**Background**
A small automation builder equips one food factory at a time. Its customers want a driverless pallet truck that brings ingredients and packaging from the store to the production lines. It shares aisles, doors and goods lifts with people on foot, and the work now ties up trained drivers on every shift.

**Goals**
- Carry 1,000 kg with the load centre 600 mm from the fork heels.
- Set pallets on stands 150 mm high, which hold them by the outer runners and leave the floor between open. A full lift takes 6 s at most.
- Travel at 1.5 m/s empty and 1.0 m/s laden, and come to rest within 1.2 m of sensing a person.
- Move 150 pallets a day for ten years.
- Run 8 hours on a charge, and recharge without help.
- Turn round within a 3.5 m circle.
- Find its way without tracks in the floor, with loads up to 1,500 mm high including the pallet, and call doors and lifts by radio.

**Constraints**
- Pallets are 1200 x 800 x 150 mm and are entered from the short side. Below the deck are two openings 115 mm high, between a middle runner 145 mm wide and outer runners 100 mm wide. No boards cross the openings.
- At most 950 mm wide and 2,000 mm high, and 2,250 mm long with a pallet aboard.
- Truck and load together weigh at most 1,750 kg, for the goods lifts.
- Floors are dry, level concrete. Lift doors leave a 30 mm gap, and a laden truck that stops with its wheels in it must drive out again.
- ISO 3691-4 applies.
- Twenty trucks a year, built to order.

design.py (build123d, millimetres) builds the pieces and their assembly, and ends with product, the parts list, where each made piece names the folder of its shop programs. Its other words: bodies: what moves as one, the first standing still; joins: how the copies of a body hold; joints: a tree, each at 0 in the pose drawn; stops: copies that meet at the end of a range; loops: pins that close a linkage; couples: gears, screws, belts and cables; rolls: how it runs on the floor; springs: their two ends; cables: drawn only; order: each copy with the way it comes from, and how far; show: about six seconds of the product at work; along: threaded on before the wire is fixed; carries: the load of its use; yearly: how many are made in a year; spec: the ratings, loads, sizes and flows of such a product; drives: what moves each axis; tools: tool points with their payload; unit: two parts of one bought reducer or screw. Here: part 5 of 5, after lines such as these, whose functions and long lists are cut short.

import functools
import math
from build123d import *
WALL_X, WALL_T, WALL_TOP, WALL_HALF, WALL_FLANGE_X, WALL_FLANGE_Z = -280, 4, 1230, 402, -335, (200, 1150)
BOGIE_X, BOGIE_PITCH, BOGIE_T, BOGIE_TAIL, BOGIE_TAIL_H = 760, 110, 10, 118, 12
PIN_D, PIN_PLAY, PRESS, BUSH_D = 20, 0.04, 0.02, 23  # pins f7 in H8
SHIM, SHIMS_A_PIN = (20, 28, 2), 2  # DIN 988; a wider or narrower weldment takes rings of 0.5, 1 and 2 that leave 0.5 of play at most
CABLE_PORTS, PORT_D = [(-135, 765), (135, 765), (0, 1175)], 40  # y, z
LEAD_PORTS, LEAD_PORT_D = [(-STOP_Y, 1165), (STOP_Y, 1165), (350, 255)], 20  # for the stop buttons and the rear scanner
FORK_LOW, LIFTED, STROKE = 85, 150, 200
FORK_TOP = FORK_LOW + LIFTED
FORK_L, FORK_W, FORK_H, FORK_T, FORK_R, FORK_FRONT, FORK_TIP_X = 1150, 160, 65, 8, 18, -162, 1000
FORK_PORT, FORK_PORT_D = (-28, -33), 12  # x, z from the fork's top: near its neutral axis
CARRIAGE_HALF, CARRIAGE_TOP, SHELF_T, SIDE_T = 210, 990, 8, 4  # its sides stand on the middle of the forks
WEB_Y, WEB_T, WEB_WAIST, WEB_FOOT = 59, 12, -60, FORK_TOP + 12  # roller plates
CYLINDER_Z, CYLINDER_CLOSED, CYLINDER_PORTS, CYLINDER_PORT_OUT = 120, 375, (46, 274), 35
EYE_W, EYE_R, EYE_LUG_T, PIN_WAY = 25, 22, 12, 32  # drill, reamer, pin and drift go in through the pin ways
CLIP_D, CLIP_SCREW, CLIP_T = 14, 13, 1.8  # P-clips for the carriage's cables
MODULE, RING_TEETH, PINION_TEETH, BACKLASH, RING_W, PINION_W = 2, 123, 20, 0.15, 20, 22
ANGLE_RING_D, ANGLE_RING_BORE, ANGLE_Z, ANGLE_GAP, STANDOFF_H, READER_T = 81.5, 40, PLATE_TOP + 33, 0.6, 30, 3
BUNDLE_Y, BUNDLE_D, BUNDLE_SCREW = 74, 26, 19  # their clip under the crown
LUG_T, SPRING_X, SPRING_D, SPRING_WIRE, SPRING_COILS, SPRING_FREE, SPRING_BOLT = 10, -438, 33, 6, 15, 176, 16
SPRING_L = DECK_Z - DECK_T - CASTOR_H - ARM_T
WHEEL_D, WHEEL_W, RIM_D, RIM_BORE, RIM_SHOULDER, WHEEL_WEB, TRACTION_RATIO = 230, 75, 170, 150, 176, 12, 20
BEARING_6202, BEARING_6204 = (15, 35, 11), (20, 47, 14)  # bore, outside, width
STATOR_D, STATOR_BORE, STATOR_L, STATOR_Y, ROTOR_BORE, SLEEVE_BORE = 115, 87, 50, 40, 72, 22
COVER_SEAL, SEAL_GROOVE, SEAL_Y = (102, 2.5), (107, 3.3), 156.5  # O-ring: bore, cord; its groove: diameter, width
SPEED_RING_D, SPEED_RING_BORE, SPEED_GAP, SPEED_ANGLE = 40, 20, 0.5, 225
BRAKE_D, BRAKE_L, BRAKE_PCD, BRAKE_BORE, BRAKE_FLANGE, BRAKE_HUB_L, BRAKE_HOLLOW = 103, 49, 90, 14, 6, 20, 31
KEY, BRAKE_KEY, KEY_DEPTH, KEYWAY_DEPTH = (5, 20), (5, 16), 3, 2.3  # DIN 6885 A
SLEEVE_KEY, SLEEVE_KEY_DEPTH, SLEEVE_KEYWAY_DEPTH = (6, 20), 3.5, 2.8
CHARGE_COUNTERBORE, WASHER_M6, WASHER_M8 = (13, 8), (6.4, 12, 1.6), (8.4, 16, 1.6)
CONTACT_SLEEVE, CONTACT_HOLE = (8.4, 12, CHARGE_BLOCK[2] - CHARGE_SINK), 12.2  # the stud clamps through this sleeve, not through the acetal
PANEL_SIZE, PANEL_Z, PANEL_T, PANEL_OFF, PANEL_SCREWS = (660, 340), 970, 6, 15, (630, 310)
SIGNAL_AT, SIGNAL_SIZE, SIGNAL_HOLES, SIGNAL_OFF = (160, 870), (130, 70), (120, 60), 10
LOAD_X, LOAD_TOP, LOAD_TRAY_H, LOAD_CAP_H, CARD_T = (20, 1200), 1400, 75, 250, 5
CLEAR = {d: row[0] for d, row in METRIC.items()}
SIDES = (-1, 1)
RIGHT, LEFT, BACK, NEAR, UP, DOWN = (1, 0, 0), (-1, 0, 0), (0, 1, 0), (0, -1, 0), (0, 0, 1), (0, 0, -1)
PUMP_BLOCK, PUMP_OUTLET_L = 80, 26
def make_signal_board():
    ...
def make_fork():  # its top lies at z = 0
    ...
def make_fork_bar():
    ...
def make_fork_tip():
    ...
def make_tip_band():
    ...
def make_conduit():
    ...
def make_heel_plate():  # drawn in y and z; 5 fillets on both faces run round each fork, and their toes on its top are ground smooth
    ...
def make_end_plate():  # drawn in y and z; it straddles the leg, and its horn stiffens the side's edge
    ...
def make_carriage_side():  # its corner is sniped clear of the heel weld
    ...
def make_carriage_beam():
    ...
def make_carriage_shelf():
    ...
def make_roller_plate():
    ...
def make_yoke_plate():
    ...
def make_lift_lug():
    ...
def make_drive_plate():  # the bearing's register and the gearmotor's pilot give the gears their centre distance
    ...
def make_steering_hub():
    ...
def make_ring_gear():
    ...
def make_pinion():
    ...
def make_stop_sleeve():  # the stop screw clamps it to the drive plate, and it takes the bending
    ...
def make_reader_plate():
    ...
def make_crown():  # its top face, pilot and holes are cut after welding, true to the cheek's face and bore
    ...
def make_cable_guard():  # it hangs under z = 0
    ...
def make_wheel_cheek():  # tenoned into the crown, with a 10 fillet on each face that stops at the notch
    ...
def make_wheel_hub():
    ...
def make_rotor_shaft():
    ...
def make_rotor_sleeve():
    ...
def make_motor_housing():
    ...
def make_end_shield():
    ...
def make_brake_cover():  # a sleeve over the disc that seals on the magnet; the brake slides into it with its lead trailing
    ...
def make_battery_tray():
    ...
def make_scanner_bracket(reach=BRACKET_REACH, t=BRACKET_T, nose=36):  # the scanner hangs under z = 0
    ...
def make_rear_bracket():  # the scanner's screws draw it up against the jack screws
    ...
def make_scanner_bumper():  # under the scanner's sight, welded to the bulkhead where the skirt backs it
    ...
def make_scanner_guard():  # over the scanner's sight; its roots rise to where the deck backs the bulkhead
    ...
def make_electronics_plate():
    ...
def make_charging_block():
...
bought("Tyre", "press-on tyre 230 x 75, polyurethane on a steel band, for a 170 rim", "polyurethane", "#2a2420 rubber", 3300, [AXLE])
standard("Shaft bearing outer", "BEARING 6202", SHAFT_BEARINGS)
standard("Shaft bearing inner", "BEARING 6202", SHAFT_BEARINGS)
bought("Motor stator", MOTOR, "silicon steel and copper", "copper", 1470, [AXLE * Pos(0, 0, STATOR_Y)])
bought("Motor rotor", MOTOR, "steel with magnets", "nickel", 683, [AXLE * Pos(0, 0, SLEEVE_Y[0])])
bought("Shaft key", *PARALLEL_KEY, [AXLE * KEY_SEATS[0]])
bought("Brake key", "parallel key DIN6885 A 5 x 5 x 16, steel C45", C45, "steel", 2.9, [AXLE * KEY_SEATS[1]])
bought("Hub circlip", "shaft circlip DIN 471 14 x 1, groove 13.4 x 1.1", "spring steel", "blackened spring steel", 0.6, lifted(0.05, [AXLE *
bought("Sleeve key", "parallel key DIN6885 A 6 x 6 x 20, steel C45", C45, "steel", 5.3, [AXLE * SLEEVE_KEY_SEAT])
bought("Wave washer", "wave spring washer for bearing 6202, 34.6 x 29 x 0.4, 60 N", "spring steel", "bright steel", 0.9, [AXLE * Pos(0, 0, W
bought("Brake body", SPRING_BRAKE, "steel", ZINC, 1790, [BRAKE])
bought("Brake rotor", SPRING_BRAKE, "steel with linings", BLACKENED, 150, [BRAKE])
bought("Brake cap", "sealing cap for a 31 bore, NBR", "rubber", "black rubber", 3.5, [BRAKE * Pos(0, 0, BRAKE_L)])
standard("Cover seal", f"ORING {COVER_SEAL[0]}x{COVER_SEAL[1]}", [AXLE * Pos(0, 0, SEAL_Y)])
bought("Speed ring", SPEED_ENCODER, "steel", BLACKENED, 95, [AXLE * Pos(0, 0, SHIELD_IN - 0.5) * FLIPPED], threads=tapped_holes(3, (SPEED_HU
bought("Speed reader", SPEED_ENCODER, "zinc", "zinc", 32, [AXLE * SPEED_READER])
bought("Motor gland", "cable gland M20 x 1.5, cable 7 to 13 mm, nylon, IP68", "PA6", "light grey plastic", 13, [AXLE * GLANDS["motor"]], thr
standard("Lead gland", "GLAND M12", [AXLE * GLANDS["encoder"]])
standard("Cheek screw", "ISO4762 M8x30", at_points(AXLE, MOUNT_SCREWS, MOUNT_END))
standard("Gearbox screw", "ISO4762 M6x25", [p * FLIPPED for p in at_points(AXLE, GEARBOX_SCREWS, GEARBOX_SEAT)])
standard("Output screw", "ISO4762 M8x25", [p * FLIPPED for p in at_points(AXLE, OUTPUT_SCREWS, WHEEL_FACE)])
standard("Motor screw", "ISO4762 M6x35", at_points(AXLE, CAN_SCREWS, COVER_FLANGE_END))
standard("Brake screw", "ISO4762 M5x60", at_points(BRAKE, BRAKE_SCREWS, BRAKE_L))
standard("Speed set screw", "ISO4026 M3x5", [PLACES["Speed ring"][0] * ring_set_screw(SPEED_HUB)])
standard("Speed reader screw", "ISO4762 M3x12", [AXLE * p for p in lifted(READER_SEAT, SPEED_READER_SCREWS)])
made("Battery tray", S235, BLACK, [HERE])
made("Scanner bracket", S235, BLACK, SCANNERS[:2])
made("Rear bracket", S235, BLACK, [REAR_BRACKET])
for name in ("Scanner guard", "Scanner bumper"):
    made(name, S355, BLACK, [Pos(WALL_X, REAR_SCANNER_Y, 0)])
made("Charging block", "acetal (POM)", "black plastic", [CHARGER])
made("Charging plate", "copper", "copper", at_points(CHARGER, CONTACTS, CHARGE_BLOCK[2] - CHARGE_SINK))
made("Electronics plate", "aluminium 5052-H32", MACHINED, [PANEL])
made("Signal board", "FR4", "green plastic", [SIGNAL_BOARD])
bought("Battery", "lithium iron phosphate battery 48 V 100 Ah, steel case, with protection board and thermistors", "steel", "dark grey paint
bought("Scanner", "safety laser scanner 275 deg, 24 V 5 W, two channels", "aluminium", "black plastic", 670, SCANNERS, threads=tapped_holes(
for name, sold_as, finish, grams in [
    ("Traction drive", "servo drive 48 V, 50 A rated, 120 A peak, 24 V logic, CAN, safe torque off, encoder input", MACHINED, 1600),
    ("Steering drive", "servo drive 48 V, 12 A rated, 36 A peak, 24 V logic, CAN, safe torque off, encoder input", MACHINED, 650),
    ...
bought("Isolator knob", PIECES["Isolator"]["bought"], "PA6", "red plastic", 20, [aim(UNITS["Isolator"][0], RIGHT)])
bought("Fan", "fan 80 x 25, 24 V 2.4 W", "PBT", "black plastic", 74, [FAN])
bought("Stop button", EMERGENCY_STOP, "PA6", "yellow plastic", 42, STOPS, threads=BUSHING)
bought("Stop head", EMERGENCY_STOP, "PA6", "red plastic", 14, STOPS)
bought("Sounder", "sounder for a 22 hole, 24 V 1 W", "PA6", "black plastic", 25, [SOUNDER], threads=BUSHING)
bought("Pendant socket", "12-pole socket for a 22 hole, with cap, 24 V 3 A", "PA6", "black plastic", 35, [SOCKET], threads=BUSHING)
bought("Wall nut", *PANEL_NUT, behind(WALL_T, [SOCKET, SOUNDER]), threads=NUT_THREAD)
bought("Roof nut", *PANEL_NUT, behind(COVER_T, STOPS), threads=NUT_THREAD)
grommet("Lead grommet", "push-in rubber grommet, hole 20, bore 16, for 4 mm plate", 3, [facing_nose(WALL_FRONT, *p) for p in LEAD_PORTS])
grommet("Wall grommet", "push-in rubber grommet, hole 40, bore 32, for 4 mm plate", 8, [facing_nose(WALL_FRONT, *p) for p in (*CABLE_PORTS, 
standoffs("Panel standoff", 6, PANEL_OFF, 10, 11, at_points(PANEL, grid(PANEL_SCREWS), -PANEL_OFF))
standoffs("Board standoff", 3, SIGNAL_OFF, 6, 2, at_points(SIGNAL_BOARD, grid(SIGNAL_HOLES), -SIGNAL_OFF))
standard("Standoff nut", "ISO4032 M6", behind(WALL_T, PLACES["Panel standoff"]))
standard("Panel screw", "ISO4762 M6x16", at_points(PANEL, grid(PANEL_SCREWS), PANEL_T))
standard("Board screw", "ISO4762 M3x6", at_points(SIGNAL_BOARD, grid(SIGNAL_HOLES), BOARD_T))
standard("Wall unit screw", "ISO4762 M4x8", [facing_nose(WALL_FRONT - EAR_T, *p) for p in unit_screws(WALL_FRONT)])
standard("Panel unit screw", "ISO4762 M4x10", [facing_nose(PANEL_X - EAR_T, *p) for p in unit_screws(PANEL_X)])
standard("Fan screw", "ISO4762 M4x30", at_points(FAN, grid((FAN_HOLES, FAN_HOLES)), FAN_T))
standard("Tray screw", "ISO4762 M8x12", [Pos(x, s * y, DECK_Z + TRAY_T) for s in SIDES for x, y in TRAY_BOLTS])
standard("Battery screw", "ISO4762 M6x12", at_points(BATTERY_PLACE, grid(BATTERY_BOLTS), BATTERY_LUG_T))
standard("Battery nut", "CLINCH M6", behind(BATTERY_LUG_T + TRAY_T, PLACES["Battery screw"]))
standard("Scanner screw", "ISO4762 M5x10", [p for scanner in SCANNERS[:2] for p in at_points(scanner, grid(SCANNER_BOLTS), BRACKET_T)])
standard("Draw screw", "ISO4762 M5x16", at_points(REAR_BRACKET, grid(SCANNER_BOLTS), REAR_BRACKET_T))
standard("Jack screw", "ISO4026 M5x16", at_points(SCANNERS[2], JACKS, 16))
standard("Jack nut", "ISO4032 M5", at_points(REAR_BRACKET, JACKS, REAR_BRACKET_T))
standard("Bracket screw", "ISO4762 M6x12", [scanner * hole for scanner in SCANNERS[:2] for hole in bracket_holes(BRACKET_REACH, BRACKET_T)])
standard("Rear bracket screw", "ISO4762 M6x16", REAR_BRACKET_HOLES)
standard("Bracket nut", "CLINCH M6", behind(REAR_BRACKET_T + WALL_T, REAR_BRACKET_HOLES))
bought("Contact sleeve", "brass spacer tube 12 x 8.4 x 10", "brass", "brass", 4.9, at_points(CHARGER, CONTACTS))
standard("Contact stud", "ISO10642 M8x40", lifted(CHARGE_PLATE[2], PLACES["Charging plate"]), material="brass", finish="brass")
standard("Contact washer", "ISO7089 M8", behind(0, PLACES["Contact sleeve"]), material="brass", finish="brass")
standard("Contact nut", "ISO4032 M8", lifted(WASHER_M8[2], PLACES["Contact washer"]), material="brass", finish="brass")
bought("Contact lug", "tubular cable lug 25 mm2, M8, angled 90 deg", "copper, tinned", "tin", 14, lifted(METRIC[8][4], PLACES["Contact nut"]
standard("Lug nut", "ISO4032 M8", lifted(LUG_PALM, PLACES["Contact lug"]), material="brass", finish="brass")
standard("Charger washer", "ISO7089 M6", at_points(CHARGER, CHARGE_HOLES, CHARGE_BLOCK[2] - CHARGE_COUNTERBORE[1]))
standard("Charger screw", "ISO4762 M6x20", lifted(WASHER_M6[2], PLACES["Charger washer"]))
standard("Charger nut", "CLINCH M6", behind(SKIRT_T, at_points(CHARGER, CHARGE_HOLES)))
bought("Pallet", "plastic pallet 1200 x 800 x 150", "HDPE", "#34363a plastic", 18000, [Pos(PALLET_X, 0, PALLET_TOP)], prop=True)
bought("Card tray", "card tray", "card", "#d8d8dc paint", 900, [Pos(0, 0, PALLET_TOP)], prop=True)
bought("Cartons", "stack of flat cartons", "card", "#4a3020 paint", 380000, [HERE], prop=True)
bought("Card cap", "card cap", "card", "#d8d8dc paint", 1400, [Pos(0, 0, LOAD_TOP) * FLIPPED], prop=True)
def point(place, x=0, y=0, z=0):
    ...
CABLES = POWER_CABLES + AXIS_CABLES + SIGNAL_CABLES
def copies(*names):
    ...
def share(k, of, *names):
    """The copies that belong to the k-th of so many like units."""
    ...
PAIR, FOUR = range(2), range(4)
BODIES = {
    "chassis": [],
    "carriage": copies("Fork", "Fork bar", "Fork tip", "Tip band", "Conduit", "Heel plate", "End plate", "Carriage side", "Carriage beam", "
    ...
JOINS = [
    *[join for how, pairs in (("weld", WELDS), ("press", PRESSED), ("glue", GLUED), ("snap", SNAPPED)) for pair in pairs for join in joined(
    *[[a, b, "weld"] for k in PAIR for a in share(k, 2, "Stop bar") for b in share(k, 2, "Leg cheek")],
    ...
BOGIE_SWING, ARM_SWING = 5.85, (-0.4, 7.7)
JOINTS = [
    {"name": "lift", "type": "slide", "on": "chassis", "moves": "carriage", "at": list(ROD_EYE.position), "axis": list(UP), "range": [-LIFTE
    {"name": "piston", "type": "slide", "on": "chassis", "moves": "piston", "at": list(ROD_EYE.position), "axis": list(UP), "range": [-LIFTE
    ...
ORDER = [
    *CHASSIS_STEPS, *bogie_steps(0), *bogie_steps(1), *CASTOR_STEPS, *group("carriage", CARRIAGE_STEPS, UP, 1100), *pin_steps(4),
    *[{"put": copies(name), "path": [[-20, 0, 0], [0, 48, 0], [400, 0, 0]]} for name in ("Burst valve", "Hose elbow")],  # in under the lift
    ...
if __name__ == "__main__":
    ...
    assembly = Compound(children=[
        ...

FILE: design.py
        *[at * make_ring(PIN_D, BUSH_D, BOGIE_T) for at in PLACES["Bogie bush"]],  # Bogie bush
        *[at * make_ring(PIN_D, BUSH_D, LUG_T) for at in PLACES["Castor bush"]],  # Castor bush
        *[at * make_ring(*SHIM) for at in PLACES["Shim"]],  # Shim
        *[at * make_circlip(PIN_D) for at in PLACES["Circlip"]],  # Circlip
        *[at * make_castor_plate() for at in PLACES["Castor plate"]],  # Castor plate
        *[at * make_castor_fork() for at in PLACES["Castor fork"]],  # Castor fork
        *[at * make_castor_wheel() for at in PLACES["Castor wheel"]],  # Castor wheel
        *[at * make_fastener("Castor bolt") for at in PLACES["Castor bolt"]],  # Castor bolt
        *[at * make_fastener("Castor nut") for at in PLACES["Castor nut"]],  # Castor nut
        *[at * make_fastener("Spring bolt") for at in PLACES["Spring bolt"]],  # Spring bolt
        *[at * make_fastener("Spring nut") for at in PLACES["Spring nut"]],  # Spring nut
        *[at * make_fork() for at in PLACES["Fork"]],  # Fork
        *[at * make_fork_bar() for at in PLACES["Fork bar"]],  # Fork bar
        *[at * make_fork_tip() for at in PLACES["Fork tip"]],  # Fork tip
        *[at * make_tip_band() for at in PLACES["Tip band"]],  # Tip band
        *[at * make_conduit() for at in PLACES["Conduit"]],  # Conduit
        PLACES["Heel plate"][0] * make_heel_plate(),  # Heel plate-1
        *[at * make_end_plate() for at in PLACES["End plate"]],  # End plate
        *[at * make_carriage_side() for at in PLACES["Carriage side"]],  # Carriage side
        *[at * make_carriage_beam() for at in PLACES["Carriage beam"]],  # Carriage beam
        PLACES["Carriage shelf"][0] * make_carriage_shelf(),  # Carriage shelf-1
        *[at * make_roller_plate() for at in PLACES["Roller plate"]],  # Roller plate
        *[at * make_yoke_plate() for at in PLACES["Yoke plate"]],  # Yoke plate
        *[at * make_lift_lug() for at in PLACES["Lift lug"]],  # Lift lug
        *[at * make_mast_roller() for at in PLACES["Mast roller"]],  # Mast roller
        *[at * make_roller_stud() for at in PLACES["Roller stud"]],  # Roller stud
        *[at * make_fastener("Stud nut") for at in PLACES["Stud nut"]],  # Stud nut
        PLACES["Cylinder barrel"][0] * make_cylinder_barrel(),  # Cylinder barrel-1
        PLACES["Cylinder rod"][0] * make_cylinder_rod(),  # Cylinder rod-1
        PLACES["Hose elbow"][0] * make_elbow(),  # Hose elbow-1
        PLACES["Burst valve"][0] * make_burst_valve(),  # Burst valve-1
        PLACES["Hose"][0] * make_hose(),  # Hose-1
        *[at * make_hose_end() for at in PLACES["Hose end"]],  # Hose end
        PLACES["Breather"][0] * make_breather(),  # Breather-1
        PLACES["Power unit"][0] * make_power_unit(),  # Power unit-1
        *[at * make_buffer() for at in PLACES["Pump buffer"]],  # Pump buffer
        *[at * make_fastener("Pump screw") for at in PLACES["Pump screw"]],  # Pump screw
        *[at * make_cable_clip(CLIP_D, CLIP_SCREW, 4.3) for at in PLACES["Cable clip"]],  # Cable clip
        *[at * make_fastener("Clip screw") for at in PLACES["Clip screw"]],  # Clip screw
        *[at * make_grommet(FORK_PORT_D, FORK_PORT_D - 4, FORK_T, 0.8) for at in PLACES["Fork grommet"]],  # Fork grommet
        *[at * make_grommet(FORK_PORT_D, 0, FORK_T, 0.8) for at in PLACES["Fork blank"]],  # Fork blank
        PLACES["Web grommet"][0] * make_grommet(FORK_PORT_D, FORK_PORT_D - 4, WEB_T, 0.8),  # Web grommet-1
        *[at * make_grommet(PIN_WAY, 0, SIDE_T, 1.2) for at in PLACES["Side blank"]],  # Side blank
        *[at * make_sensor() for at in PLACES["Lift switch"]],  # Lift switch
        PLACES["Zero switch"][0] * make_sensor(),  # Zero switch-1
        PLACES["Heel sensor"][0] * make_sensor(),  # Heel sensor-1
        *[at * make_sensor() for at in PLACES["Fork sensor"]],  # Fork sensor
        *[at * make_fastener("Lift switch nut") for at in PLACES["Lift switch nut"]],  # Lift switch nut
        PLACES["Heel sensor nut"][0] * make_fastener("Heel sensor nut"),  # Heel sensor nut-1
        *[at * make_fastener("Fork sensor nut") for at in PLACES["Fork sensor nut"]],  # Fork sensor nut
        PLACES["Zero switch nut"][0] * make_fastener("Zero switch nut"),  # Zero switch nut-1
        PLACES["Drive plate"][0] * make_drive_plate(),  # Drive plate-1
        PLACES["Steering hub"][0] * make_steering_hub(),  # Steering hub-1
        PLACES["Ring gear"][0] * make_ring_gear(),  # Ring gear-1
        PLACES["Pinion"][0] * make_pinion(),  # Pinion-1
        *[at * make_stop_sleeve() for at in PLACES["Stop sleeve"]],  # Stop sleeve
        PLACES["Reader plate"][0] * make_reader_plate(),  # Reader plate-1
        PLACES["Crown"][0] * make_crown(),  # Crown-1
        PLACES["Cable guard"][0] * make_cable_guard(),  # Cable guard-1
        PLACES["Slewing outer ring"][0] * make_slewing_outer_ring(),  # Slewing outer ring-1
        PLACES["Slewing inner ring"][0] * make_slewing_inner_ring(),  # Slewing inner ring-1
        PLACES["Steering gearmotor"][0] * make_steering_gearmotor(),  # Steering gearmotor-1
        PLACES["Steering shaft"][0] * make_steering_shaft(),  # Steering shaft-1
        PLACES["Pinion key"][0] * make_key(*KEY),  # Pinion key-1
        PLACES["Pinion washer"][0] * make_ring(CLEAR[6], 22, 2),  # Pinion washer-1
        PLACES["Angle ring"][0] * make_encoder_ring(ANGLE_RING_D, ANGLE_RING_BORE, ANGLE_HUB, 4),  # Angle ring-1
        PLACES["Angle reader"][0] * make_encoder_reader(),  # Angle reader-1
        *[at * make_standoff(6, STANDOFF_H, 10) for at in PLACES["Reader standoff"]],  # Reader standoff
        *[at * make_fastener("Plate bolt") for at in PLACES["Plate bolt"]],  # Plate bolt
        *[at * make_fastener("Slewing screw") for at in PLACES["Slewing screw"]],  # Slewing screw
        *[at * make_fastener("Hub screw") for at in PLACES["Hub screw"]],  # Hub screw
        *[at * make_fastener("Gearmotor screw") for at in PLACES["Gearmotor screw"]],  # Gearmotor screw
        PLACES["Pinion screw"][0] * make_fastener("Pinion screw"),  # Pinion screw-1
        *[at * make_fastener("Stop screw") for at in PLACES["Stop screw"]],  # Stop screw
        PLACES["Angle set screw"][0] * make_fastener("Angle set screw"),  # Angle set screw-1
        *[at * make_fastener("Reader plate screw") for at in PLACES["Reader plate screw"]],  # Reader plate screw
        *[at * make_fastener("Angle reader screw") for at in PLACES["Angle reader screw"]],  # Angle reader screw
        *[at * make_fastener("Crown bolt") for at in PLACES["Crown bolt"]],  # Crown bolt
        PLACES["Crown dowel"][0] * make_dowel(),  # Crown dowel-1
        PLACES["Hub bush"][0] * make_hub_bush(),  # Hub bush-1
        PLACES["Bundle clip"][0] * make_cable_clip(BUNDLE_D, BUNDLE_SCREW, 5.3),  # Bundle clip-1
        *[at * make_fastener("Guard screw") for at in PLACES["Guard screw"]],  # Guard screw
        *[at * make_fastener("Cheek screw") for at in PLACES["Cheek screw"]],  # Cheek screw
        PLACES["Wheel cheek"][0] * make_wheel_cheek(),  # Wheel cheek-1
        PLACES["Wheel hub"][0] * make_wheel_hub(),  # Wheel hub-1
        PLACES["Rotor shaft"][0] * make_rotor_shaft(),  # Rotor shaft-1
        PLACES["Rotor sleeve"][0] * make_rotor_sleeve(),  # Rotor sleeve-1
        PLACES["Motor housing"][0] * make_motor_housing(),  # Motor housing-1
        PLACES["End shield"][0] * make_end_shield(),  # End shield-1
        PLACES["Brake cover"][0] * make_brake_cover(),  # Brake cover-1
        PLACES["Gearbox case"][0] * make_gearbox_case(),  # Gearbox case-1
        PLACES["Gearbox output"][0] * make_gearbox_output(),  # Gearbox output-1
        PLACES["Gearbox input"][0] * make_gearbox_input(),  # Gearbox input-1
        PLACES["Tyre"][0] * make_tyre(),  # Tyre-1
        *[at * make_shaft_bearing_ring(BEARING_6202[1], 21.45) for at in PLACES["Shaft bearing outer"]],  # Shaft bearing outer
        *[at * make_shaft_bearing_ring(BEARING_6202[0], 21.4) for at in PLACES["Shaft bearing inner"]],  # Shaft bearing inner
        PLACES["Motor stator"][0] * make_motor_stator(),  # Motor stator-1
        PLACES["Motor rotor"][0] * make_ring(ROTOR_BORE, STATOR_BORE - 1.2, STATOR_L + 4),  # Motor rotor-1
        PLACES["Shaft key"][0] * make_key(*KEY),  # Shaft key-1
        PLACES["Brake key"][0] * make_key(*BRAKE_KEY),  # Brake key-1
        *[at * make_circlip(BRAKE_BORE) for at in PLACES["Hub circlip"]],  # Hub circlip
        PLACES["Sleeve key"][0] * make_key(*SLEEVE_KEY),  # Sleeve key-1
        PLACES["Wave washer"][0] * make_wave_washer(),  # Wave washer-1
        PLACES["Brake body"][0] * make_brake_body(),  # Brake body-1
        PLACES["Brake rotor"][0] * make_brake_rotor(),  # Brake rotor-1
        PLACES["Brake cap"][0] * make_brake_cap(),  # Brake cap-1
        PLACES["Cover seal"][0] * make_o_ring(*COVER_SEAL),  # Cover seal-1
        PLACES["Speed ring"][0] * make_encoder_ring(SPEED_RING_D, SPEED_RING_BORE, SPEED_HUB, 3),  # Speed ring-1
        PLACES["Speed reader"][0] * make_encoder_reader(),  # Speed reader-1
        PLACES["Motor gland"][0] * make_gland(20, 12),  # Motor gland-1
        PLACES["Lead gland"][0] * make_gland(12, 5),  # Lead gland-1
        *[at * make_fastener("Gearbox screw") for at in PLACES["Gearbox screw"]],  # Gearbox screw
        *[at * make_fastener("Output screw") for at in PLACES["Output screw"]],  # Output screw
        *[at * make_fastener("Motor screw") for at in PLACES["Motor screw"]],  # Motor screw
        *[at * make_fastener("Brake screw") for at in PLACES["Brake screw"]],  # Brake screw
        PLACES["Speed set screw"][0] * make_fastener("Speed set screw"),  # Speed set screw-1
        *[at * make_fastener("Speed reader screw") for at in PLACES["Speed reader screw"]],  # Speed reader screw
        PLACES["Battery tray"][0] * make_battery_tray(),  # Battery tray-1
        *[at * make_scanner_bracket() for at in PLACES["Scanner bracket"]],  # Scanner bracket
        PLACES["Rear bracket"][0] * make_rear_bracket(),  # Rear bracket-1
        PLACES["Scanner guard"][0] * make_scanner_guard(),  # Scanner guard-1
        PLACES["Scanner bumper"][0] * make_scanner_bumper(),  # Scanner bumper-1
        PLACES["Charging block"][0] * make_charging_block(),  # Charging block-1
        *[at * make_charging_plate() for at in PLACES["Charging plate"]],  # Charging plate
        PLACES["Electronics plate"][0] * make_electronics_plate(),  # Electronics plate-1
        PLACES["Signal board"][0] * make_signal_board(),  # Signal board-1
        PLACES["Battery"][0] * make_battery(),  # Battery-1
        *[at * make_scanner() for at in PLACES["Scanner"]],  # Scanner
        PLACES["Traction drive"][0] * make_unit("Traction drive"),  # Traction drive-1
        PLACES["Steering drive"][0] * make_unit("Steering drive"),  # Steering drive-1
        PLACES["Power block"][0] * make_unit("Power block"),  # Power block-1
        PLACES["Main contactor"][0] * make_unit("Main contactor"),  # Main contactor-1
        PLACES["Charge contactor"][0] * make_unit("Charge contactor"),  # Charge contactor-1
        PLACES["Isolator"][0] * make_isolator(),  # Isolator-1
        PLACES["Fuse"][0] * make_unit("Fuse"),  # Fuse-1
        PLACES["Control fuse"][0] * make_unit("Control fuse"),  # Control fuse-1
        PLACES["Service socket"][0] * make_service_socket(),  # Service socket-1
        PLACES["Computer"][0] * make_unit("Computer"),  # Computer-1
        PLACES["Safety controller"][0] * make_unit("Safety controller"),  # Safety controller-1
        PLACES["Radio"][0] * make_unit("Radio"),  # Radio-1
        PLACES["Converter"][0] * make_unit("Converter"),  # Converter-1
        PLACES["Terminal block"][0] * make_unit("Terminal block"),  # Terminal block-1
        PLACES["Isolator knob"][0] * make_isolator_knob(),  # Isolator knob-1
        PLACES["Fan"][0] * make_fan(),  # Fan-1
        *[at * make_panel_device(30, 11, 18) for at in PLACES["Stop button"]],  # Stop button
        *[at * make_stop_head() for at in PLACES["Stop head"]],  # Stop head
        PLACES["Sounder"][0] * make_panel_device(30, 14, 16),  # Sounder-1
        PLACES["Pendant socket"][0] * make_panel_device(30, 16, 20),  # Pendant socket-1
        *[at * make_panel_nut() for at in PLACES["Wall nut"]],  # Wall nut
        *[at * make_panel_nut() for at in PLACES["Roof nut"]],  # Roof nut
        *[at * make_grommet(LEAD_PORT_D, LEAD_PORT_D - 4, WALL_T, 0.8) for at in PLACES["Lead grommet"]],  # Lead grommet
        *[at * make_grommet(PORT_D, PORT_D - 8, WALL_T, 1.2) for at in PLACES["Wall grommet"]],  # Wall grommet
        *[at * make_standoff(6, PANEL_OFF, 10) for at in PLACES["Panel standoff"]],  # Panel standoff
        *[at * make_standoff(3, SIGNAL_OFF, 6) for at in PLACES["Board standoff"]],  # Board standoff
        *[at * make_fastener("Standoff nut") for at in PLACES["Standoff nut"]],  # Standoff nut
        *[at * make_fastener("Panel screw") for at in PLACES["Panel screw"]],  # Panel screw
        *[at * make_fastener("Board screw") for at in PLACES["Board screw"]],  # Board screw
        *[at * make_fastener("Wall unit screw") for at in PLACES["Wall unit screw"]],  # Wall unit screw
        *[at * make_fastener("Panel unit screw") for at in PLACES["Panel unit screw"]],  # Panel unit screw
        *[at * make_fastener("Fan screw") for at in PLACES["Fan screw"]],  # Fan screw
        *[at * make_fastener("Tray screw") for at in PLACES["Tray screw"]],  # Tray screw
        *[at * make_fastener("Battery screw") for at in PLACES["Battery screw"]],  # Battery screw
        *[at * make_fastener("Battery nut") for at in PLACES["Battery nut"]],  # Battery nut
        *[at * make_fastener("Scanner screw") for at in PLACES["Scanner screw"]],  # Scanner screw
        *[at * make_fastener("Bracket screw") for at in PLACES["Bracket screw"]],  # Bracket screw
        *[at * make_fastener("Draw screw") for at in PLACES["Draw screw"]],  # Draw screw
        *[at * make_fastener("Jack screw") for at in PLACES["Jack screw"]],  # Jack screw
        *[at * make_fastener("Jack nut") for at in PLACES["Jack nut"]],  # Jack nut
        *[at * make_fastener("Rear bracket screw") for at in PLACES["Rear bracket screw"]],  # Rear bracket screw
        *[at * make_fastener("Bracket nut") for at in PLACES["Bracket nut"]],  # Bracket nut
        *[at * make_ring(*CONTACT_SLEEVE) for at in PLACES["Contact sleeve"]],  # Contact sleeve
        *[at * make_fastener("Contact stud") for at in PLACES["Contact stud"]],  # Contact stud
        *[at * make_ring(*WASHER_M8) for at in PLACES["Contact washer"]],  # Contact washer
        *[at * make_fastener("Contact nut") for at in PLACES["Contact nut"]],  # Contact nut
        *[at * make_contact_lug() for at in PLACES["Contact lug"]],  # Contact lug
        *[at * make_fastener("Lug nut") for at in PLACES["Lug nut"]],  # Lug nut
        *[at * make_ring(*WASHER_M6) for at in PLACES["Charger washer"]],  # Charger washer
        *[at * make_fastener("Charger screw") for at in PLACES["Charger screw"]],  # Charger screw
        *[at * make_fastener("Charger nut") for at in PLACES["Charger nut"]],  # Charger nut
        PLACES["Pallet"][0] * make_pallet(),  # Pallet-1
        PLACES["Card tray"][0] * make_card_tray(LOAD_TRAY_H),  # Card tray-1
        PLACES["Cartons"][0] * make_cartons(),  # Cartons-1
        PLACES["Card cap"][0] * make_card_tray(LOAD_CAP_H),  # Card cap-1
    ])

PAYLOAD, LOAD_CENTRE = 1000, 600
product = {
    "name": "Driverless pallet truck",
    "yearly": 20,
    "pieces": PIECES,
    "bodies": BODIES,
    "joins": JOINS,
    "joints": JOINTS,
    "stops": [
        *[{"joint": "lift", "at": at, "between": ["Cylinder rod-1", "Cylinder barrel-1"]} for at in (-LIFTED, STROKE - LIFTED)],
        *[{"joint": f"bogie {k + 1}", "at": -s * BOGIE_SWING, "between": [f"Bogie plate-{2 * k + 1}", bar]} for k in PAIR for s, bar in zip(SIDES, share(k, 2, "Stop bar"))],
        *[{"joint": f"castor arm {k + 1}", "at": at, "between": [f"Castor arm-{k + 1}", stop]} for k in PAIR for at, stop in zip(ARM_SWING, (f"Spring bolt-{k + 1}", "Bulkhead-1"))],
    ],
    "loops": [{"between": ["piston", "carriage"], "at": list(ROD_EYE.position), "axis": list(BACK)}],
    "couples": [
        {"follows": "rotor", "drive": "traction", "ratio": TRACTION_RATIO, "between": ["Gearbox input-1", "Gearbox output-1"], "unit": True},
        {"follows": "pinion", "drive": "steering", "ratio": -RING_TEETH / PINION_TEETH, "between": ["Pinion-1", "Ring gear-1"]},
    ],
    "springs": [{"copy": f"Castor spring-{k + 1}", "from": [f"castor arm {k + 1}", list(point(seat))], "to": ["chassis", list(point(seat, z=SPRING_L))]} for k, seat in enumerate(PLACES["Castor spring"])],
    "rolls": {"along": list(LEFT), "driven_by": "traction",
              "wheels": [["traction", "Tyre-1"], *[[f"load roller {k + 1}", f"Load roller-{k + 1}"] for k in FOUR], *[[f"castor wheel {k + 1}", f"Castor wheel-{k + 1}"] for k in PAIR]]},
    "drives": [
        {"joint": "traction", "by": ["Motor stator-1", "Motor rotor-1"], "rated": 95, "peak": 280, "speed": 750, "brake": True},
        {"joint": "steering", "by": ["Steering gearmotor-1", "Steering shaft-1"], "rated": 245, "peak": 490, "speed": 84},
        {"joint": "lift", "by": ["Cylinder barrel-1", "Cylinder rod-1"], "rated": 12500, "peak": 13800, "speed": 40, "brake": True},  # no brake but the check valve holds it, or the burst valve if the hose fails
    ],
    "tools": [{"on": "Fork-1", "at": [LOAD_CENTRE, 0, FORK_TOP], "payload_kg": PAYLOAD}],
    "carries": [{"on": copies("Fork"), "newtons": round(9.81 * PAYLOAD)}],
    # 48 V: battery 100 Ah > fuse 125 A > isolator > main contactor > power block, on 25 mm2; the charging plates reach the fuse through the charge contactor, 100 A
    #   service socket, 100 A on 25 mm2: it reaches the battery through isolator and fuse alone, so a hand charger wakes and charges a flat truck; its pilot contact bars travel
    #   traction drive 50 A, 120 A peak, on a +48 V and a 0 V lead > motor (orange, with the Hall leads); this cable, the speed encoder's and the brake's pass through the steering hub
    #   steering drive 12 A, 36 A peak, on a +48 V and a 0 V lead > gearmotor (orange), its encoder and the zero switch
    #   power unit 25 A; its start solenoid and its lowering valve hang on outputs of the safety controller
    # 24 V: converter 10 A, fed from the isolator through the 10 A control fuse and enabled by the key switch > fused terminals > computer 1.5 A, safety controller with the brake 4.6 A, radio 1 A,
    #   signal board 0.4 A, and the logic of both drives 0.9 A, so that they stay awake and keep counting when the main contactor is open
    #   safety controller, in: stop buttons, three scanners, both channels of the speed and angle readers on their own cables, start button, pendant, pilot contact, lift switches, fork and heel sensors
    #   and the battery's data; out: both poles of the brake's coil, 1.1 A, both contactor coils, and to each drive CAN, safe torque off and a copy of its reader's signal
    #   it switches the scanners' fields by speed and angle, and allows 1.5 m/s with the forks down and the heel sensor clear, else 1.0 m/s; 0.3 m/s forks first; 1 m/s2 sideways in a curve
    #   a scanner: the drive brakes to rest in 1.0 s, steering on (laden 1.0 m/s2, 150 N m, 0.5 m; empty 1.5 m/s2, 85 N m, 0.75 m); torque goes off and the brake closes at rest, after 1.2 s at the
    #   latest, or as soon as the speed leaves that ramp. A stop button: the same, and then the main contactor drops
    #   without power the brake alone, 160 N m, stops it laden in 0.5 m and empty in 0.45 m; the fields reach 0.9 m laden and 1.3 m empty, with 0.2 s to respond
    #   pendant socket: a hand pendant jogs the truck; its own 24 V pack feeds the safety controller of a dead one, which opens the brake while the enabling switch is held, so that it can be pushed
    #   radio: Ethernet to the computer, and Ethernet with power to the lidar and both cameras
    #   signal board: RS-485 from the safety controller; it switches the blue and green LED boards, the sounder and the fan
    "cables": CABLES,
    "order": ORDER,
    "show": [
        {"move": {"lift": -120}, "seconds": 1.5},
        {"move": {"lift": 0}, "seconds": 1.5},
        {"move": {"traction": -400}, "seconds": 2},
        {"move": {"steering": 100}, "seconds": 1.2},
        {"move": {"steering": 0}, "seconds": 1.2},
    ],
    "spec": {
        "grams": 489000,
        "volts": 48, "watts": 550, "run_hours": 8,
        "flows": [{"of": "oil", "bar": 110, "in": list(point(PUMP * PUMP_OUTLET, z=-PUMP_OUTLET_L / 2)), "out": list(point(CYLINDER, z=CYLINDER_PORTS[0])), "bore": 4}],  # the valves are in the power unit, but for the burst valve in the cylinder's port
    },
}
